I'd like you to start on a spring return damper actuator: the box that clamps onto a ventilation damper's shaft, turns it by motor, and closes it by spring when the power fails. Our buyers are damper makers and ventilation contractors. They fit it from a ladder after it has bounced around in a van, and one that fails costs them a call-out. We plan 60,000 a year at a mid-market price: cost matters, but closing every time matters more.

It has to give 20 Nm both ways over 95 degrees, and the installer must be able to limit the opening to as little as 35. Supply is 24 V AC or DC, 7.5 W running and no more than 3 W holding open. It should open within 90 seconds on its fastest setting and close within 20 without power. Control and position feedback are both 2 to 10 V. We need two auxiliary switches for 24 V circuits: one trips at 10 degrees, the other wherever the installer sets it between 10 and 90. It must be IP54 and work from -20 to 50 °C. Some dampers close clockwise and others anticlockwise, and we'll stock only one version. Installers also need to move the damper without power and leave it parked.

It goes on round shafts from 12.7 to 26.7 mm, mostly 19.05 mm, which may pass right through. It must take our anti-rotation strap (its pin fits a 5 mm slot, 172 mm from the shaft axis), our bracket (two M6 screws 80 mm apart, 27 mm behind the shaft axis) and 1/2 inch conduit. Keep it within 275 x 110 x 95 mm with the conduit fitting, and under 2.5 kg. Our maker builds small geared drives by hand at benches with riveting presses. Nobody there may have their hands near a loaded, unsecured spring, and there's tooling money for one set of parts only.

The designer's answer:

**What the damper asks for**

The output must deliver 20 Nm under motor and under spring. A spring is weakest at the end of its stroke, so its closing torque has to be enough at the closed end. The motor meets the opposite case: near fully open it lifts the damper's 20 Nm and the fully wound spring together.

The worst case for the output teeth is a damper that jams open while the whole spring pushes on it. The strap then takes that torque at 172 mm.

**Where the spring goes, and what holds it**

| Choice | Taken | Rejected, and why |
|---|---|---|
| Spring position | On the third axis, 12.7 times faster than the hub | On the hub. It would lose less to friction, but 22 Nm closed and 37 Nm open needs strip 2.5 mm thick. The output mesh would carry 57 Nm at every opening instead of 20, and the spring would take 25 mm of the height that the switches need round the hub |
| Reduction | Six spur meshes | A self-locking worm is shorter, but the spring couldn't drive back through it |
| Holding open | The motor stays energised | A magnetic brake adds a part that must release every time, and the motor already holds within 3 W |
| Closing direction | The whole actuator turns over | Left and right springs mean two stock versions |

Turning it over means that the clamp, limiter, crank key and parking lever must work on both faces.

**Three plates and two storeys**

Base and face plates of 1.5 mm steel stand 56 mm apart on three hollow posts. A 2 mm middle plate stands 20.8 mm above the base on six solid posts. The drive's gears run in the lower storey. Spring, motor and boards lie above them, so the tail is used twice.

The hollow posts have 6.5 mm bores. The front two stand 80 mm apart, so the bracket's M6 screws pass through them. Plates and posts carry the gears' reaction forces, and the plastic shells only cover them.

**Sizing the spring**

The strip is 25 x 0.9 mm and about 3.4 m long, which gives 0.59 Nm a turn.

- Closed: 4.8 turns of preload x 0.59 = 2.8 Nm, or 36 Nm at the hub before friction. I estimate 22 Nm after gears, seals and motor drag.
- Open: 95° x 12.7 adds 3.35 turns, giving 4.8 Nm, or 61 Nm at the hub.
- Stress when open: 6 x 4,810 / (25 x 0.9²) = 1,425 MPa, three quarters of the strip's strength. Fatigue, and torque lost while it stands wound, must be tested before release.

**From motor to hub**

The meshes give 3.6 x 3.53 x 2.74 x 4.75 x 5.14 x 5.33 = 4,539:1.

| Place | Needed | Available |
|---|---|---|
| Motor, opening against 20 Nm | 26 mNm: (20 / (12.7 x 0.85) + 5.1) / (357 x 0.76) | 30 mNm rated |
| Motor, holding, damper pushing too | 18 mNm: 4.8 Nm / 357 + 20 Nm / 4,539 | 30 mNm |
| Freewheel | 0.15 Nm: 28.5 mNm x 5.33 | 0.5 Nm |
| Output teeth, jammed | 1.5 kN: 61 Nm / 40.5 mm | Hardened sintered steel, 6 mm face; to be tested |
| Lower hub bush, jammed | 16 MPa: 1.4 kN / (39 x 2.25 mm) | Acetal; creep to be tested, since a jam can last |

The efficiencies, and the 5.1 Nm for wound spring and seals, are estimates.

The motor is brushless because it stands still under current for most of its life, which would heat the same commutator bars in a brushed one. Its Hall sensors also count position, so there is no potentiometer. The controller finds zero at the closed stop.

On return the motor works as a generator. A transistor and resistors limit it to about 4,400 rpm. The stroke takes 1,198 motor turns, so about 17 s with run-up. When the hub meets its stop, the freewheel lets the rotor run on instead of stopping it through the teeth.

**Gripping the shaft and setting the angle**

The hub is a splined tube with a 27 mm bore. A folded clamp with a V-bolt fits either end, and one missing spline tooth keeps it aligned with the sector. A toothed insert centres the 19.05 mm shaft and comes out for 26.7 mm.

The closed stop is the sector's heel against a frame post. The open stop is a corner of the clamp against a movable limiter. Its four teeth sit in notches every 5° and cover 95° down to 35°.

**Hand crank and parking**

A 5 mm hexagon key opens the damper in 9.2 turns from either face. A hooked pawl then holds the crank wheel. The spring's own load keeps the pawl engaged, and a nudge forward lets a small torsion spring lift it out.

**Keeping water out while the plastic moves**

The shells are located at the crank, and their holes for the posts and pins are slots 1.3 mm longer than the steel. From 20 to -20 °C, polycarbonate shrinks about 0.3 mm more than steel over the 152 mm to the foremost frame posts. A soft bead closes the seam, a foam gasket lies under the floor, and O-rings seal the hub, the crank spindle and the lock rod.

**Materials and processes at 60,000 a year**

| Pieces | Material | Process, and what it asks |
|---|---|---|
| Plates | Galvanised steel DX51D | Stamped; bearing seats reamed afterwards |
| Frame posts, arbor, crank spindle, lock rod | C10C | Headed from wire; stepped along one axis, slots and grooves cut afterwards |
| Main and gear pins | 16MnCr5 | Headed, case-hardened, ground |
| Sector, four gear clusters, pawl, insert, limiter | Sintered steel | Pressed; steps along one axis |
| First pinion | 16MnCr5 | Turned, hobbed, hardened, ground as a roller race |
| Motor pinion | Brass C360 | Turned, broached, hobbed |
| Hub | S355 tube | Turned; spline hobbed end to end |
| Hollow posts | S235 tube | Turned; ends rolled over |
| Clamp; spring band | S355 | Stamped and case-hardened; rolled |
| V-bolt; retaining clip | 23MnB4; C45 | Bent from wire; stamped; both hardened |
| Main spring | Spring steel | Formed soft, hardened, greased |
| Shells | PC V0 | Moulded with 1° draft |
| Cam sleeve, levers; cable block | PA6-GF30; its V0 grade | Moulded |
| Hub and crank bushes, first wheel, dial cam and gear | Acetal | Moulded |
| Seam bead, caps; block seal | TPE; silicone | Moulded |
| Gaskets; barrier | Foam; PC V0 | Cut flat |

Motor, freewheel, microswitches, O-rings, the remaining plain bushes, conduit fitting, plugs and screws are bought.

**One cable, two boards**

One 6 mm cable brings ten cores: four for supply and signals, six for the switches. It enters through a block at the tail that takes the 1/2 in fitting. The main board lies over the spring on an insulating sheet, and the switch board lies beside the hub. Every lead plugs into its board, and none crosses a moving joint.

**Building it with a loaded spring**

Base plate, gasket, pins and grey shell come first, then hub and gears. The middle plate drops over the pins and is riveted from below. Motor and switches follow.

The spring arrives wound in a cage. The pawl is swung in before the cage is drawn off, and keeps the spring from unwinding. But a nudge forward frees the pawl, and nothing keeps the coils down until the main board is screwed on over its sheet. Before release, the bench needs a fixture that holds the coils until the sheet does, and the lock rod until the housing is closed. How it lets go of the coils has still to be worked out, since the sheet lies only 0.6 mm above them. Main board, cable, orange shell and face plate close the housing, and the hollow posts are rolled over. Clamp, limiter, caps and levers go on last.

The housing doesn't open again. Clamp, limiter, switch dial, direction button, crank and lock are reached from outside.

**Check against the brief**

| Target | Verdict |
|---|---|
| 20 Nm by motor | To be tested: 26 of 30 mNm, with estimated losses |
| 20 Nm by spring | To be tested: 22 Nm rests on estimated friction |
| 95°, limited to 35° | Met, in 5° steps |
| 24 V; 7.5 W running | Not shown: 3.2 W copper, 2.6 W shaft and 0.5 W controller make 6.3 W, but with a cold winding and estimated losses; to be measured hot, and the speed lowered if it's over |
| 3 W holding | Met by calculation: (18 / 45 A)² x 10 Ω = 1.6 W copper, or 2.1 W at 100 °C, 0.5 W controller; to be measured |
| Opens within 90 s | Met: 95 / 1.29 = 74 s |
| Closes within 20 s | About 17 s unloaded; to be tested against 20 Nm at -20 °C, and the brake eased if it's too slow |
| 2 to 10 V signals | Provided; to be tested |
| Switches at 10°, and 10 to 90° | Met: the fixed cam trips at 10°; the dial's turns 51/28 as far as the hub, and needs 155° of its 175° lobe and 164° of its 185° gap |
| IP54; -20 to 50 °C; transport | To be tested |
| Either closing direction, one version and tool set | Met, by turning it over |
| Moved and parked without power | Not met until the crank has its slipping coupling |
| Shafts 12.7 to 26.7 mm | All fit and can pass through, but only 19.05 and 26.7 mm ones sit centred. A 12.7 mm shaft sits 3.2 mm off, which shifts the housing 4.7 mm over the stroke. A rigid bracket would block that, so the other sizes need their own inserts, not in the model yet; grip to be tested |
| Strap, bracket, conduit | Met: 5 mm slot at 172 mm; 6.5 mm bores 80 mm apart, 27 mm behind the axis; 1/2 in fitting |
| 275 x 110 x 95 mm | Met: 246 x 98 x 85 mm, or 86 mm turned over |
| Under 2.5 kg | Not shown: 2.2 kg is specified, not summed; to be weighed with cable and board components, and the plates lightened if need be |
| Bench assembly, spring secured | Not met until a fixture holds the coils and the lock rod |
| Mid-market price | Not costed |

I accept these weak spots, except the first and last:

- The crank has no slip clutch, so a key forced against either stop or a stuck damper can break teeth. The key then gives way under someone on a ladder, and the damper may lose its spring, so no actuator ships until the spindle drives the crank wheel through a coupling that slips before the teeth break. To open against 20 Nm it must carry (20 / (12.7 x 0.85) + 5.1) / (2.74 x 0.93) = 2.7 Nm. With the damper stuck closed it must slip below (2.8 + 61 / 12.7) / 2.74 = 2.8 Nm, or the output teeth can carry more than in a jam. Turned the wrong way against the closed stop, the key adds to the spring, so that way it must slip below (61 / 12.7 - 2.8) / 2.74 = 0.7 Nm. A coupling that does all this has still to be worked out and tested. Since 2.7 and 2.8 Nm lie so close, the teeth may have to be proved for more than a jam. The model doesn't yet have this coupling or the bench fixture.
- The half-wave rectifier needs a 20 VA source on AC.
- The switches share the supply's cable, which rules out mains circuits.
- The dial and direction button are on one face only, so they must be set before an actuator is mounted turned over, the button with the supply on. The buyer must be asked whether installers can do that.

design.py (build123d, millimetres) builds the pieces and their assembly, and ends with product, the parts list, where each made piece names the folder of its shop programs. Part 1 of 3:

FILE: design.py
"""Spring return damper actuator: 24 V, 20 Nm, 95 degrees, two auxiliary switches."""

import functools
import math
from collections import namedtuple

from build123d import *


Gear = namedtuple("Gear", "module teeth shift")


def polar(radius, angle, about=(0, 0)):
    return (about[0] + radius * math.cos(math.radians(angle)), about[1] + radius * math.sin(math.radians(angle)))


def centres(wheel, pinion):
    return wheel.module * (wheel.teeth + pinion.teeth) / 2


def heading(start, end):
    return math.degrees(math.atan2(end[1] - start[1], end[0] - start[0]))


def apex(left, left_reach, right, right_reach):
    """The place at these distances from two others, on the right of the line that joins them."""
    base = math.dist(left, right)
    return polar(left_reach, heading(left, right) - math.degrees(math.acos((left_reach**2 + base**2 - right_reach**2) / (2 * left_reach * base))), left)


def mirrored(z):
    """The same height on the other side of the seam."""
    return 2 * Z_SEAM - z


def meshed(driver, driver_at, driver_turn, follower, follower_at):
    """The turn at which the follower offers a gap to the driver's tooth."""
    line = heading(driver_at, follower_at)
    return (line + 180 + (180 - (driver_turn - line) * driver.teeth) / follower.teeth) % (360 / follower.teeth)


# Output axis: it opens clockwise seen from the clamp, and the spring closes it
TRAVEL, OPENED = 95, 18
HUB_TURN = TRAVEL / 2 - OPENED

# Heights, from the lower end of the damper's shaft
PLATE_T, MIDDLE_T, DECK_T = 1.5, 2, 2
Z_BASE, Z_SEAM, Z_FACE, Z_HUB = 6.5, 36, 65.5, 72
Z_BASE_TOP, Z_ROOF_TOP = Z_BASE + PLATE_T, Z_FACE - PLATE_T
Z_FLOOR, Z_ROOF = 10.4, Z_ROOF_TOP - DECK_T
Z_HUB_END, Z_MIDDLE = 2, 28.8
Z_MIDDLE_TOP = Z_MIDDLE + MIDDLE_T

# Fits
END_PLAY, FLOAT, LEAD_IN = 0.1, 0.3, 0.3  # what turns has END_PLAY below it and FLOAT above
DOWEL_PRESS, KNURL_PRESS, PLUG_PRESS, RUBBER_PRESS = 0.03, 0.04, 0.08, 0.2
PILOT_PLAY, JOURNAL_PLAY = 0.03, 0.1
SHELL_PLAY = (1.3, 0.7)  # along and across: the shells are located at the crank and steered by the hub bushes, and shrink freely past all else

# Shells
NOSE_X, NOSE_CORNER, FLANK_X = -31.8, (-27.3, 41), 16.3
HALF_WIDTH, TAIL_CORNER_X, TAIL = 49, 159, (161, 41)
NOSE_R, FLANK_R, TAIL_R, EDGE_R = 5, 20, 4, 1
WALL, DRAFT, LEAST_DRAFT = 2.7, 1, 0.7
RECESS, RECESS_PLAY, PLATE_PLAY = 0.6, 0.15, 0.5
SHELL_H = Z_SEAM - Z_BASE_TOP + RECESS
LAP_H, LAP_T, LAP_PLAY = 1.2, 1.1, 0.1
NOTCH_R, NOTCH_THINNING = 4.7, 0.9  # the tail wall curls round the rear post
RIB_X, RIB_Y, RIB_T, RIB_L = (45, 82), 45.6, 1.6, 3.6

# Static seals, each as (free, fitted) thickness
SEAM_SEAL, BLOCK_SEAL = (2, 1.6), (1.6, 1.2)
BASE_GASKET, BUSH_SEAL, POST_SEAL = (1, 0.7), (1.5, 1), (1, 0.7)
POST_SEAL_D, Z_UNDER_FLOOR = 12, Z_BASE_TOP + BASE_GASKET[1]

# Outer plates
PLATE_NOSE_X, PLATE_NOSE_CORNER, EAR_X, EAR_Y = -29.2, (-25, 39), 32.5, 46
FACE_STEP_X, FACE_Y, FACE_END_X = 36, 40, 142
BASE_END_X = 153
TAB_Y, TAB_CORNER_X, TAB_END_X = 13, 177, 181.7
SLOT_X, SLOT_W, PLATE_R = 172, 5, 3
WINDOW_X, WINDOW_Y, WINDOW_L, WINDOW_W = 123.7, 28, 30.6, 18.4
CRANK_WINDOW_D, DIAL_WINDOW_D = 17.6, 15
PRY_W, PRY_ANGLE = 3, 100  # notches for a blade beside both soft caps
MIDDLE_INSET, MIDDLE_END_X, SLEEVE_HOLE_D = 3.6, 156, 43
FRONT_NOTCH_W, REAR_NOTCH_W = 10, 16  # the middle plate clears the hollow posts
LIGHTENING, LIGHTENING_D = [(8, -32), (33, -20)], 16

# Labels
LABEL_T, LABEL_INSET, LABEL_RIM = 0.4, 2, 1
LABEL_START_X, LABEL_END_X = -7.5, 138
LABEL_GAP, LABEL_GAP_ANGLE, LABEL_GAP_START = 0.4, 0.5, -140  # clear of the limiter
BASE_LABEL_X, BASE_LABEL_W = (43, 106), 48
SCALE_R, SCALE_STEPS, TICK_W, TICK_DEPTH = (36, 39.8), 10, 0.6, 0.3

# Posts
HOLLOW_POSTS = [(27, 40), (27, -40), (162, 0)]
HOLLOW_D, HOLLOW_NECK_D, HOLLOW_BORE, HOLLOW_HEAD_D = 9, 8, 6.5, 9.4
HEAD_H, HEAD_R = 0.5, 0.4
STOP_R, STOP_ANGLE = 30, 135
FRAME_POSTS = [polar(STOP_R, STOP_ANGLE), polar(STOP_R, -STOP_ANGLE), (74, 39), (50, -30), (103, -39.5), (146, 33)]
POST_D, POST_NECK_D, POST_HEAD_D, RIVET_PLAY = 8, 4, 5.4, 0.1
POST_SINK, POST_DIMPLE = 0.6, (1.55, 1.2)  # a cone punch spreads the upper ends flush, since the spring's band stands over one
FUNNEL, POINT = 0.5, 0.5  # posts and pins are pointed, and the pins find countersinks under the middle plate

# Gear train, 4539 : 1
SECTOR, MAIN_PINION = Gear(1.5, 54, -0.3), Gear(1.5, 15, 0.3)
MAIN_WHEEL, SPRING_PINION = Gear(1, 60, -0.2), Gear(1, 17, 0.2)
SPRING_WHEEL, CRANK_PINION = Gear(0.8, 85, -0.1), Gear(0.8, 31, 0.1)
CRANK_WHEEL, SECOND_PINION = Gear(0.6, 76, -0.3), Gear(0.6, 16, 0.3)
SECOND_WHEEL, FIRST_PINION = Gear(0.5, 72, -0.4), Gear(0.5, 14, 0.4)
FIRST_WHEEL, MOTOR_PINION = Gear(0.4, 64, -0.3), Gear(0.4, 12, 0.3)
PRESSURE_ANGLE, BACKLASH = 20, 0.06
HUB_AT, CRANK_AT = (0, 0), (131, 0)
MAIN_ANGLE, SECOND_ANGLE, FIRST_ANGLE, MOTOR_ANGLE = 14, -108, -16, 90
MAIN_AT = polar(centres(SECTOR, MAIN_PINION), MAIN_ANGLE)
ARBOR_AT = apex(MAIN_AT, centres(MAIN_WHEEL, SPRING_PINION), CRANK_AT, centres(SPRING_WHEEL, CRANK_PINION))
SECOND_AT = polar(centres(CRANK_WHEEL, SECOND_PINION), SECOND_ANGLE, CRANK_AT)
FIRST_AT = polar(centres(SECOND_WHEEL, FIRST_PINION), FIRST_ANGLE, SECOND_AT)
MOTOR_AT = polar(centres(FIRST_WHEEL, MOTOR_PINION), MOTOR_ANGLE, FIRST_AT)
HOOK_TEETH = 13  # the spring's hook lies so many teeth round, clear of walls and standoffs
MAIN_TURN = meshed(SECTOR, HUB_AT, HUB_TURN, MAIN_PINION, MAIN_AT)
ARBOR_TURN = meshed(MAIN_WHEEL, MAIN_AT, MAIN_TURN, SPRING_PINION, ARBOR_AT) + HOOK_TEETH * 360 / SPRING_PINION.teeth
CRANK_TURN = meshed(SPRING_WHEEL, ARBOR_AT, ARBOR_TURN, CRANK_PINION, CRANK_AT)
SECOND_TURN = meshed(CRANK_WHEEL, CRANK_AT, CRANK_TURN, SECOND_PINION, SECOND_AT)
FIRST_TURN = meshed(SECOND_WHEEL, SECOND_AT, SECOND_TURN, FIRST_PINION, FIRST_AT)
MOTOR_TURN = meshed(FIRST_WHEEL, FIRST_AT, FIRST_TURN, MOTOR_PINION, MOTOR_AT)
# Each cluster: underside of its first gear, the step between its gears, top of its second
MAIN_Z, SPRING_Z, CRANK_Z = (11, 19.1, 23.1), (18, 23.6, 27.3), (15.6, 19.6, 27.5)
SECOND_Z, FIRST_Z, MOTOR_PINION_Z = (11, 14.5, 20), (11, 20.5, 24.5), (20.3, 25.3)
WHEEL_HOLES = 6
MAIN_HOLE_R, MAIN_HOLE_D = 20, 10
SPRING_HOLE_R, SPRING_HOLE_D = 21, 14
SECOND_HOLE_R, SECOND_HOLE_D, SECOND_HUB_D = 11.3, 7, 7
MAIN_PIN_D, MAIN_PIN_END_D, MAIN_PIN_COLLAR_D, PIN_PLAY = 6, 5, 7, 0.06
PIN_D, PIN_FOOT_D, PIN_COLLAR_D, DOWEL_PLAY = 3, 4, 6.5, 0.15
FREEWHEEL_BORE, FREEWHEEL_D, FREEWHEEL_L, FIRST_HUB_D = 6, 10, 6, 15  # roller clutch HFL0606: when the hub meets its stop, the rotor runs on
JOURNAL_D, DRIVE_AF, DRIVE_PLAY = 8, 8.5, 0.1
COLLAR_PLAY, SPRING_BOSS_D = 0.25, 13.5
BUSH_WALL, BUSH_FLANGE_T, BUSH_PLAY = 1, 1, 0.05
SHAFT_BUSH_L, SHAFT_FLANGE_D, ARBOR_BUSH_L, ARBOR_FLANGE_D = 4, 15, 3, 20
CRANK_FLANGE_D, CRANK_SHOULDER_D, CRANK_BUSH_PLAY, KEY_W, KEY_OUT = 17, 12.6, 0.25, 3, 1.5
Z_BUSH_TOP, Z_THRUST = Z_BASE + SHAFT_BUSH_L, Z_MIDDLE - BUSH_FLANGE_T - FLOAT

# Hub, its bearings and the sector
SPLINE, SPLINE_PLAY = Gear(0.7, 48, 0), 0.1
MASTER_W, MASTER_PLAY = 2, 0.3  # the tooth on +x is left out, so that sector, sleeve and clamp go on in one position only
HUB_D, HUB_BORE, HUB_CHAMFER = 35, 27, 0.5
HUB_JOURNAL_D, HUB_BUSH_D = 39, 44
HUB_BUSH_L, HUB_FLANGE_D, HUB_BUSH_PLAY, HUB_PLAY = 5.5, 47, 0.3, 0.2
WASHER_D, WASHER_T = 43.4, 0.5
CORD, GLAND_DEPTH, GLAND_W = 1.5, 1.2, 2  # O-ring cord and its groove
SPLINE_SEAL_BORE, SPLINE_CORD, SPLINE_GLAND_DEPTH, SPLINE_GLAND_W = 31.5, 2.5, 2, 3.15  # two rings shut the gaps of the spline
Z_SPLINE_SEALS, Z_SEAL_BORE = (20, 48), 19.4
Z_SECTOR = Z_BASE + HUB_BUSH_L + WASHER_T
Z_LOWER_SEAT = Z_BASE - FLOAT  # the clamp seats here when the actuator is turned over to close the other way
SECTOR_T, SECTOR_TEETH, SECTOR_FILLET, SECTOR_BOSS_D, HEEL_R = 6, 17, 1.5, 40.6, 33
SECTOR_MIDDLE = 360 / SECTOR.teeth * round(MAIN_ANGLE * SECTOR.teeth / 360)  # the tooth that meshes at half travel
SECTOR_HOLES, SECTOR_HOLE_D, SECTOR_HOLE_R, SECTOR_HOLE_SPREAD = 4, 8, 29.5, 78
HEEL_ANGLE = STOP_ANGLE - TRAVEL / 2 - math.degrees(math.asin(POST_D / 2 / STOP_R))
Z_CIRCLIP, CIRCLIP_T, CIRCLIP_GROOVE_D, CIRCLIP_GROOVE_W = 25.4, 1.5, 33, 1.6  # DIN 471 for a 35 mm shaft

# Main spring, greased: 0.59 Nm a turn. Closed it gives 2.8 Nm, which is 36 at the hub and 22 after all friction and the motor's drag;
# open 4.8 Nm at 1420 MPa, three quarters of the strip's strength, with its coils still apart
STRIP_W, STRIP_T, HALF_TURNS, PRELOAD_TURNS = 25, 0.9, 49, 4.8
COIL_GAP, COIL_TIGHTENING = 0.06, 0.005  # fully open the outer coils lie COIL_GAP apart, and each has this much more curvature per mm
INNER_COIL_GAP = 0.35
HOOK_R, HOOK_ANGLE, HOOK_L, TANG_L = 2, 120, 2, 11
Z_SPRING = Z_MIDDLE_TOP + END_PLAY + FLOAT
ARBOR_D, ARBOR_COLLAR_D, ARBOR_COLLAR_T, ARBOR_SLOT, ARBOR_FLAT = 12, 14.5, 1.5, 1, 4.1
BAND_R, BAND_T, BAND_H = 40.4, 1.2, 22
BAND_START, BAND_WRAP = 186.5, 355  # the spring hooks over the band's end

# Crank socket: 5 mm hexagon key, on both faces
CRANK_AF, CRANK_DEPTH, Z_CRANK_TOP = 5, 6, 65
Z_CRANK_SEAL, CRANK_GROOVE_D, CRANK_COLLAR_D = 55.4, 5.8, 11.5
CRANK_SEAL_BORE = 5.5

# Motor
MOTOR_D, MOTOR_L = 28, 26
MOTOR_EAR_R, MOTOR_EAR_W, MOTOR_EAR_ANGLE, MOTOR_FLANGE_T = 20, 6, 75, 2
MOTOR_SCREW_D, MOTOR_SCREW_HOLE = 2, 2.2
MOTOR_PILOT_D, MOTOR_PILOT_L = 10, 1.5
MOTOR_SHAFT_D, FRONT_FLAT, PINION_PLAY = 2.5, 1, 0.04
ROTOR_D, ROTOR_PLAY, AIR_GAP, SHIELD_T = 12, 0.03, 0.3, 3
MOTOR_SCREWS = [polar(side * MOTOR_EAR_R, MOTOR_EAR_ANGLE, MOTOR_AT) for side in (1, -1)]
Z_MOTOR_TOP = Z_MIDDLE_TOP + MOTOR_L

# Hand lock, with a lever on either face
LOCK_AT, LOCK_SWING = (118, WINDOW_Y), 24
LOCK_ROD_D, LOCK_SHANK_D, LOCK_AF = 5, 6, 5
LOCK_SLOT, LOCK_COLLAR_D, LOCK_COLLAR_Z = 1.5, 8.5, (24.8, Z_MIDDLE - FLOAT)
PAWL_HUB_R, PAWL_ARM, PAWL_BACK = 4.6, ((4.5, -40), (13, 200)), (1.5, 4)
PAWL_TOOTH = [(0, -1.7), (1.1, -0.9), (1.1, -0.1), (0, 0.3)]  # a hooked tooth, as depths and angles from the middle of a gap
PAWL_LEAD, PAWL_GAP = 15, 0.25  # the wheel's thrust passes inside the pivot and holds the pawl in, with three times the reset spring's torque
PAWL_WING_R, PAWL_WING_ANGLES = 19.5, (150, 204)
PAWL_PEG_ARM_W, PAWL_SLOT_SHORT = 5, 0.35
LEVER_BOSS_D, LEVER_GRIP_W, LEVER_CROSS, Z_LEVER_TOP = 8.4, 2.4, (5.4, 1.4, 1), 65.3
WELL_WALL, Z_WELL = 2, 60
LEVER_R, LEVER_L, LEVER_T, LEVER_SOCKET = (6, 2), 14.5, 2, 3
PAWL_STOP_R, PAWL_STOP_ANGLE, PAWL_PEG, PAWL_PEG_H = 15.5, 165, (7, 60), 5.5
STOP_PIN_AT = polar(PAWL_STOP_R, PAWL_STOP_ANGLE, LOCK_AT)
RESET_WIRE, RESET_COIL_R = 0.8, 3.9  # 40 to 57 N mm, which is 3 to 4 N on the lever
RESET_COILS, RESET_PITCH, RESET_PRELOAD = 4, 0.9, 55

# Auxiliary switches
SLEEVE_GEAR, DIAL_GEAR = Gear(0.8, 51, 0.5), Gear(0.8, 28, -0.5)
DIAL_ANGLE = 117
DIAL_AT = polar(centres(SLEEVE_GEAR, DIAL_GEAR), DIAL_ANGLE)
DIAL_TURN = meshed(SLEEVE_GEAR, HUB_AT, HUB_TURN, DIAL_GEAR, DIAL_AT)
SLEEVE_GEAR_Z, SLEEVE_SPLINE_L, CAM_Z, CAM_LIFT = (55, 58), 8, (38.6, 44), 1.4
CAM_LEAD = 3  # a slope under the sleeve's lobe pushes the plunger back as the sleeve goes on
DIAL_D, DIAL_CAM_R, DIAL_PIN_D = 7, 5.2, 4
DIAL_PIN_L, DIAL_AF = 10, 4
FIXED_TRIP, DIAL_TRIP, FIXED_SWITCH_ANGLE, DIAL_SWITCH_ANGLE = 10, 80, 20, 12
FIXED_LOBE, FIXED_RAMP = (-22, 0), 8  # a lobe runs from the middle of one ramp to the middle of the other, where the switch trips
DIAL_LOBE, DIAL_RAMP = (-175, 0), 30  # a trip at 10 degrees needs 155 of lobe, one at 90 needs 164 of gap
DIAL_HUB_D, DIAL_SOCKET, SLEEVE_SHOULDER_D = 12.4, 5, 41.5
Z_DIAL_HUB, DIAL_GEAR_Z = 53.9, (54.4, 57.4)
SWITCH_SIZE, SWITCH_PITCH, SWITCH_PIN_X = (6.5, 12.8, 5.8), 5.08, 8
PLUNGER_OUT, PLUNGER_W, PLUNGER_TRAVEL = 2.2, 1.6, 2
PLUNGER_IN, PLUNGER_H, SWITCH_PIN, PIN_TAIL = 3, 2.9, (0.6, 0.8), 1.2
FIXED_SWITCH_AT = polar(HUB_JOURNAL_D / 2 + PLUNGER_OUT, FIXED_SWITCH_ANGLE)
DIAL_SWITCH_AT = polar(DIAL_CAM_R + PLUNGER_OUT, DIAL_SWITCH_ANGLE, DIAL_AT)

# Boards
BOARD_T, BOARD_R, PIN_HOLE, BARRIER_T = 1.2, 1.5, 1.3, 0.5
SCREW_D, SCREW_L, SCREW_HOLE, STANDOFF_D = 3, 6, 3.2, 4.2
MAIN_STANDOFFS, MAIN_STANDOFF_L = [(58, 38), (52, -39), (101, 39), (118, -39)], 28
SWITCH_STANDOFFS, SWITCH_STANDOFF_L = [(15, 39), (35, -4), (45, 39.2)], 8
Z_BARRIER, Z_SWITCH_BOARD = Z_MIDDLE + MAIN_STANDOFF_L, Z_MIDDLE + SWITCH_STANDOFF_L
Z_MAIN_BOARD = Z_BARRIER + BARRIER_T
MAIN_BOARD_OUTLINE = [(33, -43), (124.5, -43), (124.5, -22), (121, -22), (121, 18), (106, 18), (106, 43.5), (52, 43.5), (52, -16), (33, -16)]
BARRIER_OUTLINE = [(47, -44), (124, -44), (124, 18), (107, 18), (107, 44), (47, 44)]
SWITCH_BOARD_OUTLINE = [(-7, 21.5), (3, 22.5), (13, 19), (20, 11), (24, -9), (42, -9), (42, 8), (49, 22), (49, 43), (34, 43), (34, 34), (20.5, 34), (20.5, 43), (9, 43), (-8.5, 39.5), (-5.5, 30)]
BUTTON_X, BUTTON_H = 119.5, 4.3
STEM_D, STEM_GAP, MEMBRANE_T = 2.6, 0.6, 1.3
SUPPLY_SOCKET_AT, MOTOR_SOCKET_AT, SWITCH_SOCKET_AT = (116, 10), (116, -10), (38, 17.5)
SUPPLY_WAYS, MOTOR_WAYS, SWITCH_WAYS = 4, 8, 6
# Sockets and plugs as (depth, length beyond their ways, height)
LOW_PITCH, LOW_SOCKET, LOW_PLUG, LOW_MOUTH_X = 2, (7.6, 4, 2), (6.8, 0.4, 1.5), 5
HEADER, HEADER_PLUG = (8, 1.5, 8), (6, -0.5, 10)
HEADER_FLOOR, HEADER_KEY_W, HEADER_PIN_D = 2, 3, 1

# Cable block and fitting
CABLE_Y, Z_CABLE, CABLE_D = 30, 51, 6
CORE_D, HARNESS_D, CORE_RING_R = 1.3, 2.4, 1.85  # ten cores of 22 AWG lie in the sheath, eight of them round the other two
BLOCK_X, BLOCK_W = (145, 170), 26
Z_BLOCK_TOP, BLOCK_WALL, BLOCK_R = 66.4, 2.4, 1.5
BLOCK_EDGE_R = 0.6
BLOCK_FLANGE_X, BLOCK_FLANGE = 153.5, 2
KEEL_Y, KEEL_T, KEEL_PLAY = (21, 39), 2.2, 0.6  # two keels stand on the middle plate and hook into its edge, against the push of the block's seal
SHELF_X, SHELF_T, SHELF_PAD = 141, 2.2, (4.5, 1.6)  # the pad backs the shelf where the tap runs out into it
SPIGOT_D, SPIGOT_END_X = 24.2, 178
GLAND_THREAD_D, GLAND_THREAD_PITCH, GLAND_THREAD_L = 20, 1.5, 9
GLAND_NECK_X, GLAND_NUT_X, GLAND_END_X = 190.5, 197, 214.3
GLAND_NECK_D, GLAND_NUT_D, GLAND_NUT_R = 21, 25.4, 2.5
GLAND_RINGS, GLAND_RING_PITCH, GLAND_RING_DEPTH = 4, 2.5, 0.8
GLAND_RIBS, GLAND_RIB_H, GLAND_RIB_W, GLAND_RIB_L = 20, 0.8, 1.8, 14.3

# Shaft clamp, along the legs of its bolt
SHAFT_D, Z_SHAFT_TOP, SHAFT_CHAMFER, SHAFT_SLOT = 19.05, 110.5, 0.4, (1.5, 1)
CLAMP_OPENING = 5  # the bolt goes back so far for a 26.7 mm shaft, and 7.3 mm forward for one of 12.7
CLAMP_T, CLAMP_BEND_R, CLAMP_X = 2.5, 2, 25
CLAMP_Y, CLAMP_DISC_R, CLAMP_CORNER_ANGLE = 25.5, 23, 52
Z_CLAMP, Z_JAW_TOP, Z_BOLT = 66.3, 84.8, 76.3
JAW_R, JAW_EAR, JAW_NECK_X, JAW_TOOTH = 13.4, (4.5, 19), 15.5, 0.7
JAW_ANGLE, JAW_TEETH, JAW_EAR_R, JAW_NECK_R, JAW_ROOT = 64, 10, 4, 5, 1.2
PEG_D, PEG_L, PEG_AT = 3, 4, (13.5, 13.5)  # two spring pins hold the insert in the jaw, and let a screwdriver prise it out
BOLT_WIRE, BOLT_D, BOLT_Y, BOLT_END_X = 5.4, 6, 16.5, 38
BOLT_THREAD_L, BOLT_FLANK, BOLT_BEND_R, BOLT_HOLE = 23, 50, 7, 6.6
INSERT_ANGLE, Z_INSERT, INSERT_FLANGE_T, INSERT_FLANGE = 58, 69, 2, ((6.5, 17.5), 18)
INSERT_FLANGE_R, INSERT_FLANGE_BORE = 2.5, 24.8
INSERT_TEETH, INSERT_TOOTH = 8, 0.6
INSERT_LEAD = 2.3  # a funnel in its foot guides the shaft
CLIP_HORN_R, CLIP_HORN_ANGLE, CLIP_ROOT_L = 18.5, 12, 3.5
CLIP_T, CLIP_R, CLIP_GROOVE_D = 0.8, 20.5, 31.6
CLIP_GROOVE_W, CLIP_WRAP, CLIP_TURN = 0.9, 102, 164
CLIP_TAB_ANGLE, CLIP_TAB_W, CLIP_TAB_H = 17, 11, 8.5
CLIP_TAB_X, CLIP_TAB_R, CLIP_BEND_R = 23.2, 2.5, 1.2
Z_CLIP, CLIP_GRIP = Z_CLAMP + CLAMP_T, 0.1
DIMPLES, DIMPLE_D, DIMPLE_H = [polar(18.4, 65), polar(18.4, -65)], 1.4, 0.3  # they press the clamp down and take up its end play

# Angle limiter: it fits either face
LIMITER_R, LIMITER_HALF, LIMITER_H, LIMITER_SCREW_R = (23.4, 35), 10, 4, 28
LIMITER_SCREW_D, LIMITER_HOLE, LIMITER_PITCH, LIMITER_LIFT = 4, 4.3, 0.7, 1.75
LIMITER_TURN = -TRAVEL / 2 - CLAMP_CORNER_ANGLE - LIMITER_HALF
ARC_SLOT_R, LIMITER_RANGE = (25.8, 30.6), 60
ARC_TOOTH, ARC_PITCH, NOTCH_HALF = 1.4, 5, (1.8, 0.9)
SERRATION_R, SERRATION_W, SERRATION_DEPTH = (32.6, 35.2), 0.4, 0.2
LIMITER_CORNER_R = 0.6
LUG_START, LUG_H, LUG_PLAY = 5, 1.3, 0.1
NUT_R, NUT_HALF, NUT_T = (24.3, 33.3), 11, 2.5

# Under the roof and on the floor: bosses, the channel of the limiter's nut, and the opening under the service cover
Z_BOSS, Z_CHANNEL, Z_DIAL_SEAT = 59.8, 61, 61.2
BOSS_WALL, HUB_BOSS_D, DIAL_BOSS_D, LOCK_BOSS_D, CRANK_BOSS_D = 2, 52, 17, 11, 11.4
Z_CRANK_BOSS, Z_LOCK_BOSS = 54.2, 56.5
SEAL_LEAD = (0.45, 1.25)  # the crank's O-ring enters its bore, and the hub's journals their O-rings, over a slope of 20 degrees
FLANGE_PLAY, CHANNEL_OVERRUN, CHANNEL_PLAY, CHANNEL_END = 0.6, 0.5, 0.3, 3
CHANNEL_ANGLES = (LIMITER_TURN - NUT_HALF - CHANNEL_OVERRUN, LIMITER_TURN + LIMITER_RANGE + NUT_HALF + CHANNEL_OVERRUN)
OPENING_L, OPENING_W, CRANK_MOUTH = 23, 10.8, 1
CAP_PLUG_D, SKIRT_SQUEEZE, BARB, BARB_H = 11, 0.2, 0.4, 0.8  # the soft caps seal by a skirt and hold by a barb
Z_BEAD = Z_ROOF_TOP - END_PLAY - BARB_H

# Grooves of the hub as (diameter, from, width): the clamp's clip at either end, the circlip, and the spline's seals
HUB_GROOVES = [(CLIP_GROOVE_D, Z_LOWER_SEAT - CLAMP_T - CLIP_GROOVE_W, CLIP_GROOVE_W), (CIRCLIP_GROOVE_D, Z_CIRCLIP, CIRCLIP_GROOVE_W), (CLIP_GROOVE_D, Z_CLIP, CLIP_GROOVE_W),
               *[(CLIP_GROOVE_D, z, SPLINE_GLAND_W) for z in Z_SPLINE_SEALS]]

# Round holes of the plates and shells as (places, diameter)
SHAFT_SEAT_D, ARBOR_SEAT_D = JOURNAL_D + 2 * BUSH_WALL, ARBOR_D + 2 * BUSH_WALL
GEAR_PINS = [SECOND_AT, FIRST_AT, STOP_PIN_AT]
FACE_HOLES = [([HUB_AT], HUB_BUSH_D), (HOLLOW_POSTS, HOLLOW_NECK_D + RIVET_PLAY), ([CRANK_AT], CRANK_WINDOW_D), ([DIAL_AT], DIAL_WINDOW_D)]
BASE_SEATS = [([MAIN_AT], MAIN_PIN_END_D), ([ARBOR_AT, CRANK_AT], SHAFT_SEAT_D), (GEAR_PINS, PIN_FOOT_D)]  # reamed
BASE_HOLES = [*FACE_HOLES[:2], *BASE_SEATS, (FRAME_POSTS, POST_NECK_D + RIVET_PLAY)]
FUNNELLED = [([MAIN_AT], MAIN_PIN_END_D), (GEAR_PINS, PIN_D), ([LOCK_AT], LOCK_ROD_D + 2 * RIVET_PLAY)]
MIDDLE_SEATS = [([ARBOR_AT], ARBOR_SEAT_D), ([CRANK_AT], SHAFT_SEAT_D), ([DIAL_AT], DIAL_PIN_D - DOWEL_PRESS), ([MOTOR_AT], MOTOR_PILOT_D + PILOT_PLAY)]  # reamed
MIDDLE_HOLES = [*MIDDLE_SEATS, *FUNNELLED, ([HUB_AT], SLEEVE_HOLE_D), (FRAME_POSTS, POST_NECK_D + RIVET_PLAY), (MOTOR_SCREWS, MOTOR_SCREW_D),
                (MAIN_STANDOFFS + SWITCH_STANDOFFS, STANDOFF_D)]
THROUGH_FLOOR = [(HOLLOW_POSTS[:2], HOLLOW_D), (FRAME_POSTS, POST_D), ([MAIN_AT], MAIN_PIN_D), ([ARBOR_AT], SHAFT_SEAT_D), (GEAR_PINS, PIN_COLLAR_D)]
MAIN_PAD_D, ARBOR_PAD_D = 13, 18  # the main cluster stands on a pad of the floor; under the arbor's bush a pad reaches down to the base plate
ROOF_HOLES = [([CRANK_AT], JOURNAL_D + HUB_PLAY), ([DIAL_AT], DIAL_D + HUB_PLAY)]


# Sketches that several pieces share

def level(z):
    return Plane.XY.offset(z)


def tip_r(gear):
    return gear.module * (gear.teeth / 2 + 1 + gear.shift)


def root_r(gear):
    return gear.module * (gear.teeth / 2 - 1.25 + gear.shift)


def gear_outline(gear, thinner=BACKLASH, grown=0):
    """Involute teeth with round roots, the first one on +x."""
    pressure = math.radians(PRESSURE_ANGLE)
    pitch_r = gear.module * gear.teeth / 2
    base_r = pitch_r * math.cos(pressure)
    thickness = gear.module * (math.pi / 2 + 2 * gear.shift * math.tan(pressure)) - thinner

    def half_tooth(r):
        rolled = math.acos(min(base_r / r, 1))
        return math.degrees(thickness / 2 / pitch_r + math.tan(pressure) - pressure - math.tan(rolled) + rolled)

    root, tip = root_r(gear) + 3 * grown, tip_r(gear) + grown
    foot = root + 0.22 * gear.module
    flank = [(r, half_tooth(r)) for r in (foot, (foot + tip) / 2, tip)]
    step, edges = 360 / gear.teeth, []
    for k in range(gear.teeth):
        rising = [polar(r, k * step - half) for r, half in flank]
        falling = [polar(r, k * step + half) for r, half in reversed(flank)]
        edges += [Edge.make_three_point_arc(*rising), Edge.make_line(rising[-1], falling[0]), Edge.make_three_point_arc(*falling),
                  Edge.make_three_point_arc(falling[-1], polar(root, (k + 0.5) * step), polar(foot, (k + 1) * step - flank[0][1]))]
    return Face(Wire(edges))


def master_gap(floor):
    """The room of the spline's missing tooth, outward from this radius."""
    with BuildSketch() as gap:
        with Locations((floor, 0)):
            Rectangle(HUB_D, MASTER_W, align=(Align.MIN, Align.CENTER))
    return gap.sketch


def spline_hole():
    with BuildSketch() as hole:
        add(gear_outline(SPLINE, thinner=-SPLINE_PLAY, grown=SPLINE_PLAY))
        add(master_gap(root_r(SPLINE) + MASTER_PLAY), mode=Mode.SUBTRACT)
    return hole.sketch.face()


def arc_band(inner, outer, start, end):
    """Part of a ring, or of a disc if inner is 0."""
    with BuildSketch() as band:
        with BuildLine():
            CenterArc((0, 0), outer, start, end - start)
            if inner:
                CenterArc((0, 0), inner, start, end - start)
            Line(polar(inner, start), polar(outer, start))
            Line(polar(inner, end), polar(outer, end))
        make_face()
    return band.sketch


def half_section(*points):
    """A profile of (radius, height) points, to revolve about z."""
    with BuildSketch(Plane.XZ) as profile:
        with BuildLine():
            Polyline(*points, close=True)
        make_face()
    return profile.sketch


def corners(sketch, *points):
    """The sketch's corners at these points and at their mirror images."""
    return [v for v in sketch.vertices() if any(math.dist((v.X, abs(v.Y)), (x, abs(y))) < 0.01 for x, y in points)]


def both_sides(*points):
    return [*points, *[(x, -y) for x, y in reversed(points)]]


@functools.cache
def shell_plan(inset=0):
    """The outline of both shells at the seam."""
    flank, tail_corner = (FLANK_X, HALF_WIDTH), (TAIL_CORNER_X, HALF_WIDTH)
    with BuildSketch() as plan:
        with BuildLine():
            side = Polyline(*both_sides(NOSE_CORNER, flank, tail_corner, TAIL))
            ThreePointArc(side @ 0, (NOSE_X, 0), side @ 1)
        make_face()
        fillet(corners(plan, NOSE_CORNER), NOSE_R)
        fillet(corners(plan, flank), FLANK_R)
        fillet(corners(plan, tail_corner, TAIL), TAIL_R)
        if inset:
            offset(amount=-inset)
    return plan.sketch


def notched_plan(inset):
    with BuildSketch() as plan:
        add(shell_plan(inset))
        with Locations(HOLLOW_POSTS[-1]):
            Circle(NOTCH_R + NOTCH_THINNING * inset, mode=Mode.SUBTRACT)
    return plan.sketch


@functools.cache
def hull(inset, height):
    """The body of a shell, or the room in it, drafted from the seam up or down."""
    way = (0, 0, math.copysign(1, height))
    with BuildPart() as body:
        extrude(level(Z_SEAM) * shell_plan(inset), abs(height), dir=way)
        draft(body.faces().filter_by(Axis.Z, reverse=True), Plane((0, 0, Z_SEAM), z_dir=way), DRAFT)
        with Locations(Plane((*HOLLOW_POSTS[-1], Z_SEAM), z_dir=way)):
            notch = NOTCH_R + NOTCH_THINNING * inset
            Cone(notch, notch + abs(height) * math.tan(math.radians(DRAFT)), abs(height), align=(Align.CENTER, Align.CENTER, Align.MIN), mode=Mode.SUBTRACT)
        fillet(body.faces().sort_by(Axis.Z)[-1 if height > 0 else 0].edges(), EDGE_R)
    return body.part


@functools.cache
def plate_outline(face, grown=0):
    """The face plate or the base plate: nose, ears and the tab that takes the anti-rotation strap."""
    y, end = (FACE_Y, FACE_END_X) if face else (EAR_Y, BASE_END_X)
    ear = [(EAR_X, EAR_Y), (FACE_STEP_X, y)] if face else []
    tail = [(end, y), (end, TAB_Y), (TAB_CORNER_X, TAB_Y)]
    points = [PLATE_NOSE_CORNER, (FLANK_X, EAR_Y), *ear, *tail]
    with BuildSketch() as plate:
        with BuildLine():
            upper, lower = Polyline(*points), Polyline(*[(px, -py) for px, py in points])
            ThreePointArc(upper @ 0, (PLATE_NOSE_X, 0), lower @ 0)
            ThreePointArc(upper @ 1, (TAB_END_X, 0), lower @ 1)
        make_face()
        fillet(corners(plate, PLATE_NOSE_CORNER, *tail[:2]), PLATE_R)
        fillet(corners(plate, *ear, tail[2]), PLATE_R / 2)
        fillet(corners(plate, points[1]), FLANK_R)
        if grown:
            offset(amount=grown)
    return plate.sketch


def tail_slot():
    with BuildSketch() as slot:
        SlotCenterPoint((TAB_END_X, 0), (SLOT_X, 0), SLOT_W)
    return slot.sketch


def notched_edge(start, count, play=0):
    """Corners of so many notches in the slot's outer edge, or of the teeth that fit them."""
    mouth, floor = NOTCH_HALF
    outer, slack = ARC_SLOT_R[1] - play, math.degrees(play / 2 / ARC_SLOT_R[1])
    notch = [(outer, slack - mouth), (outer + ARC_TOOTH, slack - floor), (outer + ARC_TOOTH, floor - slack), (outer, mouth - slack)]
    return [polar(radius, start + (k + 0.5) * ARC_PITCH + angle) for k in range(count) for radius, angle in notch]


def arc_slot():
    """The limiter's slot; the notches in its outer edge hold the setting."""
    start, count = LIMITER_TURN - LIMITER_HALF, (LIMITER_RANGE + 2 * LIMITER_HALF) // ARC_PITCH
    with BuildSketch() as slot:
        with BuildLine():
            edge = CenterArc((0, 0), ARC_SLOT_R[0], start, count * ARC_PITCH)
            Polyline(edge @ 0, *notched_edge(start, count)[1:-1], edge @ 1)
        make_face()
    return slot.sketch


def radial_marks(radii, width, angles):
    with BuildSketch() as marks:
        for angle in angles:
            with Locations(polar(sum(radii) / 2, angle)):
                Rectangle(radii[1] - radii[0], width, rotation=angle)
    return marks.sketch


def loose_holes(*holes):
    """Holes of a shell, as (places, diameter) of the steel that stands in them."""
    with BuildSketch() as slots:
        for places, diameter in holes:
            with Locations(*places):
                SlotOverall(diameter + SHELL_PLAY[0], diameter + SHELL_PLAY[1])
    return slots.sketch


def nut_channel():
    return arc_band(NUT_R[0] - CHANNEL_PLAY, NUT_R[1] + CHANNEL_PLAY, *CHANNEL_ANGLES)


def flat_ring(bore, diameter, thickness):
    with BuildPart() as ring:
        with BuildSketch():
            Circle(diameter / 2)
            Circle(bore / 2, mode=Mode.SUBTRACT)
        extrude(amount=thickness)
    return ring.part


def serration_angles():
    return [LIMITER_TURN + angle for angle in range(-LIMITER_HALF, LIMITER_RANGE + LIMITER_HALF + 1, ARC_PITCH)]


def hexagon(across_flats):
    with BuildSketch() as section:
        RegularPolygon(across_flats / 2, 6, major_radius=False)
    return section.sketch


def d_section(diameter, flat, tight=0):
    """A shaft with a flat on +x, or the hole that goes on it."""
    with BuildSketch() as section:
        Circle((diameter - tight) / 2)
        with Locations((flat - tight / 2, 0)):
            Rectangle(diameter, diameter, align=(Align.MIN, Align.CENTER), mode=Mode.SUBTRACT)
    return section.sketch


def keyed_flange(diameter, grown=0):
    """The flange of a moulded bush, with two keys that keep it from turning; or its pocket."""
    with BuildSketch() as flange:
        Circle(diameter / 2 + grown)
        Rectangle(diameter + 2 * (KEY_OUT + grown), KEY_W + 2 * grown)
    return flange.sketch


def cam_lobe(base_r, start, end, ramp):
    """A lobe that stands CAM_LIFT above its base circle; its even ramps run on into the body."""
    with BuildSketch() as lobe:
        with BuildLine():
            CenterArc((0, 0), base_r + CAM_LIFT, start + ramp / 2, end - start - ramp)
            CenterArc((0, 0), base_r - CAM_LIFT / 2, start - ramp, end - start + 2 * ramp)
            for middle, way in ((start, -1), (end, 1)):
                ThreePointArc(*[polar(base_r + CAM_LIFT * (0.5 - share), middle + way * share * ramp) for share in (-0.5, 0, 1)])
        make_face()
    return lobe.sketch


# Frame

def make_base_plate():  # with the limiter's slot, a scale and the lock's window for the actuator turned over
    with BuildPart() as plate:
        with BuildSketch(level(Z_BASE)):
            add(plate_outline(face=False))
            add([tail_slot(), arc_slot()], mode=Mode.SUBTRACT)
            for places, diameter in BASE_HOLES:
                with Locations(*places):
                    Circle(diameter / 2, mode=Mode.SUBTRACT)
            with Locations((WINDOW_X, WINDOW_Y)):
                SlotOverall(WINDOW_L, WINDOW_W, mode=Mode.SUBTRACT)
        extrude(amount=PLATE_T)
        extrude(level(Z_BASE) * radial_marks(SCALE_R, TICK_W, tick_angles()), SERRATION_DEPTH, dir=(0, 0, 1), mode=Mode.SUBTRACT)
    return plate.part


def make_face_plate():
    with BuildPart() as plate:
        with BuildSketch(level(Z_ROOF_TOP)):
            add(plate_outline(face=True))
            add([tail_slot(), arc_slot()], mode=Mode.SUBTRACT)
            for places, diameter in FACE_HOLES:
                with Locations(*places):
                    Circle(diameter / 2, mode=Mode.SUBTRACT)
            with Locations(*both_sides((WINDOW_X, WINDOW_Y))):
                SlotOverall(WINDOW_L, WINDOW_W, mode=Mode.SUBTRACT)
            with Locations(polar(DIAL_WINDOW_D / 2, PRY_ANGLE, DIAL_AT)):
                Circle(PRY_W / 2, mode=Mode.SUBTRACT)
        extrude(amount=PLATE_T)
        with BuildSketch(level(Z_FACE)):
            add(radial_marks(SERRATION_R, SERRATION_W, serration_angles()))
        extrude(amount=-SERRATION_DEPTH, mode=Mode.SUBTRACT)
    return plate.part


def make_middle_plate(countersunk=True):
    with BuildPart() as plate:
        with BuildSketch(level(Z_MIDDLE)) as blank:
            add(shell_plan(MIDDLE_INSET))
            for x, y in HOLLOW_POSTS:
                with Locations((x, y)):
                    reach = (0, math.copysign(HOLLOW_D, y)) if y else (HOLLOW_D, 0)
                    SlotCenterPoint((reach[0] / 2, reach[1] / 2), (0, 0), FRONT_NOTCH_W if y else REAR_NOTCH_W, mode=Mode.SUBTRACT)
            fillet([v for v in blank.vertices() if min(math.dist((v.X, v.Y), p) for p in HOLLOW_POSTS) < HOLLOW_D
                    and (abs(v.Y) > HOLLOW_POSTS[0][1] + 1 or v.X > MIDDLE_END_X)], MIDDLE_T / 2)
            with Locations(*[(BLOCK_FLANGE_X - END_PLAY, y) for y in KEEL_Y]):
                Rectangle(BLOCK_W, KEEL_T + KEEL_PLAY, align=(Align.MIN, Align.CENTER), mode=Mode.SUBTRACT)
            with Locations(*LIGHTENING):
                Circle(LIGHTENING_D / 2, mode=Mode.SUBTRACT)
            for places, diameter in MIDDLE_HOLES:
                with Locations(*places):
                    Circle(diameter / 2, mode=Mode.SUBTRACT)
        extrude(amount=MIDDLE_T)
        if countersunk:
            for places, diameter in FUNNELLED:
                with Locations(*[(*place, Z_MIDDLE) for place in places]):
                    Cone(diameter / 2 + FUNNEL, diameter / 2, FUNNEL, align=(Align.CENTER, Align.CENTER, Align.MIN), mode=Mode.SUBTRACT)
            with Locations(*[(*place, Z_MIDDLE_TOP) for place in FRAME_POSTS]):
                hole = (POST_NECK_D + RIVET_PLAY) / 2
                Cone(hole, hole + POST_SINK, POST_SINK, align=(Align.CENTER, Align.CENTER, Align.MAX), mode=Mode.SUBTRACT)
    return plate.part


def make_hollow_post(blank=False):
    """Spaces the outer plates, and is rolled over both; a mounting screw may pass through it."""
    bore, neck, body, head = HOLLOW_BORE / 2, HOLLOW_NECK_D / 2, HOLLOW_D / 2, HOLLOW_HEAD_D / 2
    rim, rise = (neck, HEAD_H * (head**2 - bore**2) / (neck**2 - bore**2)) if blank else (head, HEAD_H)
    lower = [(bore, Z_BASE - rise), (rim, Z_BASE - rise), *([] if blank else [(rim, Z_BASE), (neck, Z_BASE)]), (neck, Z_BASE_TOP), (body, Z_BASE_TOP)]
    with BuildPart() as post:
        revolve(half_section(*lower, *[(r, mirrored(z)) for r, z in reversed(lower)]), Axis.Z)
        if blank:
            chamfer([post.edges().group_by(Axis.Z)[end].sort_by(SortBy.RADIUS)[-1] for end in (0, -1)], LEAD_IN)
        else:
            fillet([e for end in (0, -1) for e in post.edges().group_by(Axis.Z)[end]], HEAD_R)
    return post.part


def post_profile(blank):
    neck, body, head = POST_NECK_D / 2, POST_D / 2, POST_HEAD_D / 2
    if blank:
        low = Z_BASE - HEAD_H * (head / neck) ** 2 - POINT / 4
        foot, top = [(0, low), (neck - POINT, low), (neck, low + POINT)], [(neck, Z_MIDDLE_TOP - LEAD_IN), (neck - LEAD_IN, Z_MIDDLE_TOP), (0, Z_MIDDLE_TOP)]
    else:
        foot = [(0, Z_BASE - HEAD_H), (head, Z_BASE - HEAD_H), (head, Z_BASE), (neck, Z_BASE)]
        top = [(neck, Z_MIDDLE_TOP - POST_SINK), (neck + POST_SINK, Z_MIDDLE_TOP), (POST_DIMPLE[0], Z_MIDDLE_TOP), (0, Z_MIDDLE_TOP - POST_DIMPLE[1])]
    return [*foot, (neck, Z_BASE_TOP), (body, Z_BASE_TOP), (body, Z_MIDDLE), (neck, Z_MIDDLE), *top]


def make_frame_post(blank=False):
    with BuildPart() as post:
        revolve(half_section(*post_profile(blank)), Axis.Z)
    return post.part


# Covers

def block_gap(play):
    """The plan of the room that the shells leave for the cable block."""
    with BuildSketch() as gap:
        with Locations((BLOCK_X[0] - play, CABLE_Y)):
            Rectangle(BLOCK_X[1] - BLOCK_X[0], BLOCK_W + 2 * play, align=(Align.MIN, Align.CENTER))
    return gap.sketch


def tongue():
    """The plan of the lapped seam's tongue; it runs all round, from one side of the cable block to the other."""
    with BuildSketch() as plan:
        add(notched_plan(WALL - LAP_T))
        add([notched_plan(WALL), block_gap(RECESS_PLAY)], mode=Mode.SUBTRACT)
    return plan.sketch


def trough_plan():
    return arc_band(HUB_BUSH_D / 2, NUT_R[1] + BOSS_WALL, CHANNEL_ANGLES[0] - CHANNEL_END, CHANNEL_ANGLES[1] + CHANNEL_END)


@functools.cache
def deck_bosses():
    """What roof and floor both carry, as it lies on the roof: the hub's boss, the trough of the limiter's nut, and the well of the lock lever with its rim."""
    well_l, well_w = WINDOW_L - 2 * RECESS_PLAY, WINDOW_W - 2 * RECESS_PLAY
    with BuildPart() as bosses:
        with BuildSketch(level(Z_ROOF)):
            Circle(HUB_BOSS_D / 2)
            add(trough_plan())
        extrude(amount=Z_ROOF - Z_BOSS, dir=(0, 0, -1))
        with BuildSketch(level(Z_ROOF)) as well:
            with Locations((WINDOW_X, WINDOW_Y)):
                SlotOverall(well_l, well_w)
        extrude(amount=Z_FACE - Z_ROOF)
        extrude(well.sketch, Z_ROOF - Z_WELL + DECK_T, dir=(0, 0, -1), taper=DRAFT)
        with BuildSketch(level(Z_ROOF)):
            with Locations(LOCK_AT):
                Circle(LOCK_BOSS_D / 2)
        extrude(amount=Z_ROOF - Z_LOCK_BOSS, dir=(0, 0, -1), taper=DRAFT)
    return bosses.part


def well_plan():
    with BuildSketch() as plan:
        SlotOverall(WINDOW_L - 2 * (RECESS_PLAY + WELL_WALL), WINDOW_W - 2 * (RECESS_PLAY + WELL_WALL))
    return plan.sketch


@functools.cache
def deck_pockets():
    """The room in those bosses: for the hub bush and its seal, the nut, the lever, and the lock rod and its seal."""
    with BuildPart() as pockets:
        with BuildSketch(level(Z_FACE)):
            SlotOverall(HUB_BUSH_D + HUB_PLAY + FLANGE_PLAY, HUB_BUSH_D + HUB_PLAY / 2)
            with Locations(LOCK_AT):
                Circle((LOCK_ROD_D + HUB_PLAY) / 2)
        extrude(amount=Z_CRANK_BOSS - Z_FACE)
        extrude(level(Z_FACE) * keyed_flange(HUB_FLANGE_D, FLANGE_PLAY), PLATE_T + BUSH_FLANGE_T + BUSH_SEAL[1], dir=(0, 0, -1))
        extrude(level(Z_CHANNEL) * nut_channel(), Z_FACE - Z_CHANNEL, dir=(0, 0, 1), taper=-DRAFT / 2)
        extrude(Pos(WINDOW_X, WINDOW_Y, Z_FACE) * well_plan(), Z_FACE - Z_WELL, dir=(0, 0, -1), taper=DRAFT)
        with BuildSketch(level(Z_WELL)):
            with Locations(LOCK_AT):
                Circle(LOCK_ROD_D / 2 + GLAND_DEPTH)
        extrude(amount=-GLAND_W)
    return pockets.part


@functools.cache
def make_grey_shell():
    bosses, pockets = (mirror(shape, about=level(Z_SEAM)) for shape in (deck_bosses(), deck_pockets()))
    with BuildPart() as shell:
        add(hull(0, -SHELL_H))
        add(hull(WALL, Z_FLOOR - Z_SEAM), mode=Mode.SUBTRACT)
        extrude(level(Z_SEAM) * tongue(), LAP_H, dir=(0, 0, 1))
        extrude(level(Z_UNDER_FLOOR) * plate_outline(False, PLATE_PLAY), PLATE_T, dir=(0, 0, -1), mode=Mode.SUBTRACT)
        add(bosses)
        add(pockets, mode=Mode.SUBTRACT)
        with BuildSketch(level(Z_FLOOR)):  # ribs under the middle plate
            with Locations(*[(x, side * RIB_Y) for x in RIB_X for side in (1, -1)]):
                Rectangle(RIB_T, RIB_L)
        extrude(amount=Z_MIDDLE - FLOAT - Z_FLOOR, taper=DRAFT / 2)
        with BuildSketch(level(Z_FLOOR)):
            with Locations(MAIN_AT):
                Circle(MAIN_PAD_D / 2)
        extrude(amount=MAIN_Z[0] - END_PLAY - Z_FLOOR)
        with BuildSketch(level(Z_BASE_TOP)):
            with Locations(ARBOR_AT):
                Circle(ARBOR_PAD_D / 2)
        extrude(amount=DECK_T)
        extrude(level(Z_BASE_TOP) * loose_holes(*THROUGH_FLOOR), MAIN_Z[0] - Z_BASE_TOP, dir=(0, 0, 1), mode=Mode.SUBTRACT)
        extrude(level(Z_BUSH_TOP) * loose_holes(([ARBOR_AT], SHAFT_FLANGE_D)), BUSH_FLANGE_T, dir=(0, 0, -1), mode=Mode.SUBTRACT)
        extrude(Pos(*CRANK_AT, Z_BASE_TOP) * keyed_flange(CRANK_FLANGE_D, RECESS_PLAY), Z_FLOOR - Z_BASE_TOP, dir=(0, 0, 1), mode=Mode.SUBTRACT)
    return shell.part

def make_orange_shell():
    service_well, bore = (WINDOW_X, -WINDOW_Y), (JOURNAL_D + HUB_PLAY) / 2
    with BuildPart() as shell:
        add(hull(0, SHELL_H))
        add(hull(WALL, Z_ROOF - Z_SEAM), mode=Mode.SUBTRACT)
        extrude(level(Z_SEAM) * notched_plan(WALL - LAP_T - LAP_PLAY), LAP_H + SEAM_SEAL[1], dir=(0, 0, 1), mode=Mode.SUBTRACT)  # the rebate of the lapped seam
        extrude(level(Z_ROOF_TOP) * plate_outline(True, PLATE_PLAY), RECESS, dir=(0, 0, 1), mode=Mode.SUBTRACT)
        extrude(level(Z_SEAM) * block_gap(RECESS_PLAY), SHELL_H, dir=(0, 0, 1), taper=-DRAFT / 2, mode=Mode.SUBTRACT)

        add(deck_bosses())
        extrude(level(Z_BOSS) * trough_plan(), FLOAT, dir=(0, 0, -1))  # thicker than in the grey shell, where the sector passes
        with BuildSketch(level(Z_ROOF_TOP)):  # rims that stand in the windows of the face plate
            with Locations(service_well):
                SlotOverall(WINDOW_L - 2 * RECESS_PLAY, WINDOW_W - 2 * RECESS_PLAY)
            with Locations(CRANK_AT):
                Circle(CRANK_WINDOW_D / 2 - RECESS_PLAY)
        extrude(amount=PLATE_T)
        for place, diameter, bottom in ((DIAL_AT, DIAL_BOSS_D, Z_BOSS), (CRANK_AT, CRANK_BOSS_D, Z_CRANK_BOSS)):
            with BuildSketch(level(Z_ROOF)):
                with Locations(place):
                    Circle(diameter / 2)
            extrude(amount=Z_ROOF - bottom, dir=(0, 0, -1), taper=DRAFT)

        add(deck_pockets(), mode=Mode.SUBTRACT)
        extrude(Pos(*service_well, Z_FACE) * well_plan(), PLATE_T, dir=(0, 0, -1), taper=DRAFT, mode=Mode.SUBTRACT)
        with Locations((WINDOW_X + WINDOW_L / 2, -WINDOW_Y, Z_FACE)):
            Box(2 * (WELL_WALL + RECESS), PRY_W, MEMBRANE_T, align=(Align.CENTER, Align.CENTER, Align.MAX), mode=Mode.SUBTRACT)
        for places, diameter, floor in (([DIAL_AT], DIAL_WINDOW_D + 2 * (BARB + RECESS_PLAY), Z_BEAD), ([DIAL_AT], CAP_PLUG_D, Z_DIAL_SEAT),
                                        (HOLLOW_POSTS[:2], POST_SEAL_D + SHELL_PLAY[1], Z_ROOF_TOP - POST_SEAL[1])):
            with BuildSketch(level(floor)):
                with Locations(*places):
                    Circle(diameter / 2)
            extrude(amount=Z_FACE - floor, mode=Mode.SUBTRACT)
        with BuildSketch(level(Z_FACE)):
            add(loose_holes(THROUGH_FLOOR[0]))
            for places, diameter in ROOF_HOLES:
                with Locations(*places):
                    Circle(diameter / 2)
            with Locations(service_well):
                SlotOverall(OPENING_L, OPENING_W)
        extrude(amount=Z_CRANK_BOSS - Z_FACE, mode=Mode.SUBTRACT)
        with Locations((*CRANK_AT, Z_FACE)):
            Cone(JOURNAL_D / 2, JOURNAL_D / 2 + CRANK_MOUTH, CRANK_MOUTH, align=(Align.CENTER, Align.CENTER, Align.MAX), mode=Mode.SUBTRACT)
        with Locations((*CRANK_AT, Z_CRANK_BOSS)):
            Cone(bore + SEAL_LEAD[0], bore, SEAL_LEAD[1], align=(Align.CENTER, Align.CENTER, Align.MIN), mode=Mode.SUBTRACT)
    return shell.part


def make_seam_seal():  # a bead of 30 Shore A, moulded onto the tongue
    with BuildPart() as seal:
        extrude(level(Z_SEAM + LAP_H) * tongue(), SEAM_SEAL[0], dir=(0, 0, 1))
    return seal.part


@functools.cache
def gasket_outline():
    with BuildSketch() as gasket:
        add(plate_outline(face=False))
        with Locations((BASE_END_X, 0)):
            Rectangle(BASE_END_X, 2 * HALF_WIDTH, align=(Align.MIN, Align.CENTER), mode=Mode.SUBTRACT)
        add([keyed_flange(HUB_FLANGE_D, FLANGE_PLAY), nut_channel()], mode=Mode.SUBTRACT)
        for places, diameter in (*THROUGH_FLOOR, ([CRANK_AT], CRANK_SHOULDER_D + HUB_PLAY), ([ARBOR_AT], ARBOR_PAD_D + SHELL_PLAY[0])):
            with Locations(*places):
                Circle(diameter / 2, mode=Mode.SUBTRACT)
        with Locations((WINDOW_X, WINDOW_Y)):
            SlotOverall(WINDOW_L, WINDOW_W, mode=Mode.SUBTRACT)
    return gasket.sketch.face()


def make_base_gasket():  # closed-cell foam, adhesive on both sides: it shuts every hole of the floor
    with BuildPart() as gasket:
        extrude(level(Z_BASE_TOP) * gasket_outline(), BASE_GASKET[0], dir=(0, 0, 1))
    return gasket.part


def make_bush_seal():  # closed-cell foam between a hub bush's flange and the shell
    return flat_ring(HUB_BUSH_D - HUB_PLAY, HUB_FLANGE_D, BUSH_SEAL[0])


def make_post_seal():  # closed-cell foam between face plate and roof
    return flat_ring(HOLLOW_D, POST_SEAL_D, POST_SEAL[0])


def tick_angles():
    closed = TRAVEL / 2 - CLAMP_CORNER_ANGLE
    return [closed - TRAVEL * k / SCALE_STEPS for k in range(SCALE_STEPS)]


@functools.cache
def label_outline():
    front_x, front_y = HOLLOW_POSTS[0]
    with BuildSketch() as label:
        add(plate_outline(True, -LABEL_RIM))
        with Locations((LABEL_START_X, 0)):
            Rectangle(LABEL_END_X - LABEL_START_X, 2 * HALF_WIDTH, align=(Align.MIN, Align.CENTER), mode=Mode.INTERSECT)
        Circle(CLAMP_DISC_R + LABEL_RIM, mode=Mode.SUBTRACT)
        add(arc_band(0, LIMITER_R[1] + LABEL_GAP, LABEL_GAP_START, CHANNEL_ANGLES[1]), mode=Mode.SUBTRACT)
        add(arc_band(0, HALF_WIDTH, LABEL_GAP_START, LIMITER_TURN + LIMITER_HALF + LABEL_GAP_ANGLE), mode=Mode.SUBTRACT)
        with Locations(DIAL_AT):
            Circle(DIAL_WINDOW_D / 2 + LABEL_INSET, mode=Mode.SUBTRACT)
        for side in (1, -1):
            SlotCenterPoint((front_x, side * EAR_Y), (front_x, side * front_y), HOLLOW_HEAD_D + 2 * LABEL_INSET, mode=Mode.SUBTRACT)
            with Locations((front_x, side * EAR_Y)):
                Rectangle(FACE_END_X, 2 * (EAR_Y - FACE_Y + LABEL_INSET), align=(Align.MIN, Align.CENTER), mode=Mode.SUBTRACT)
            with Locations((WINDOW_X + WINDOW_L / 2, side * WINDOW_Y)):
                SlotOverall(2 * WINDOW_L + 2 * LABEL_INSET, WINDOW_W + 2 * LABEL_INSET, mode=Mode.SUBTRACT)
        SlotCenterPoint((LABEL_END_X, 0), CRANK_AT, CRANK_WINDOW_D + 2 * LABEL_INSET, mode=Mode.SUBTRACT)
    return label.sketch.faces().sort_by(SortBy.AREA)[-1]


def make_face_label():
    with BuildPart() as label:
        extrude(level(Z_FACE) * label_outline(), LABEL_T, dir=(0, 0, 1))
        with BuildSketch(level(Z_FACE + LABEL_T)):
            add(radial_marks(SCALE_R, TICK_W, tick_angles()))
        extrude(amount=-TICK_DEPTH, mode=Mode.SUBTRACT)
    return label.part


def make_base_label():  # seals the end of the arbor's bush
    with BuildPart() as label:
        with BuildSketch(level(Z_BASE)):
            with Locations((sum(BASE_LABEL_X) / 2, 0)):
                RectangleRounded(BASE_LABEL_X[1] - BASE_LABEL_X[0], BASE_LABEL_W, PLATE_R)
        extrude(amount=-LABEL_T)
    return label.part


def make_dial_cap():
    """Its bead snaps under the face plate; it is prised out to set the dial with a 4 mm key."""
    plug, rim, bead = CAP_PLUG_D / 2 + SKIRT_SQUEEZE, DIAL_WINDOW_D / 2 - RECESS_PLAY, DIAL_WINDOW_D / 2 + BARB
    tip = Z_DIAL_SEAT + FLOAT
    with BuildPart() as cap:
        revolve(half_section((0, Z_FACE), (rim, Z_FACE), (rim, Z_BEAD + BARB_H), (bead, Z_BEAD + BARB_H), (bead, Z_BEAD + BARB), (bead - BARB, Z_BEAD), (plug, Z_BEAD),
                             (plug, tip + LEAD_IN), (plug - LEAD_IN, tip), (plug - MEMBRANE_T, tip), (plug - MEMBRANE_T, Z_ROOF_TOP), (0, Z_ROOF_TOP)), Axis.Z)
    return cap.part
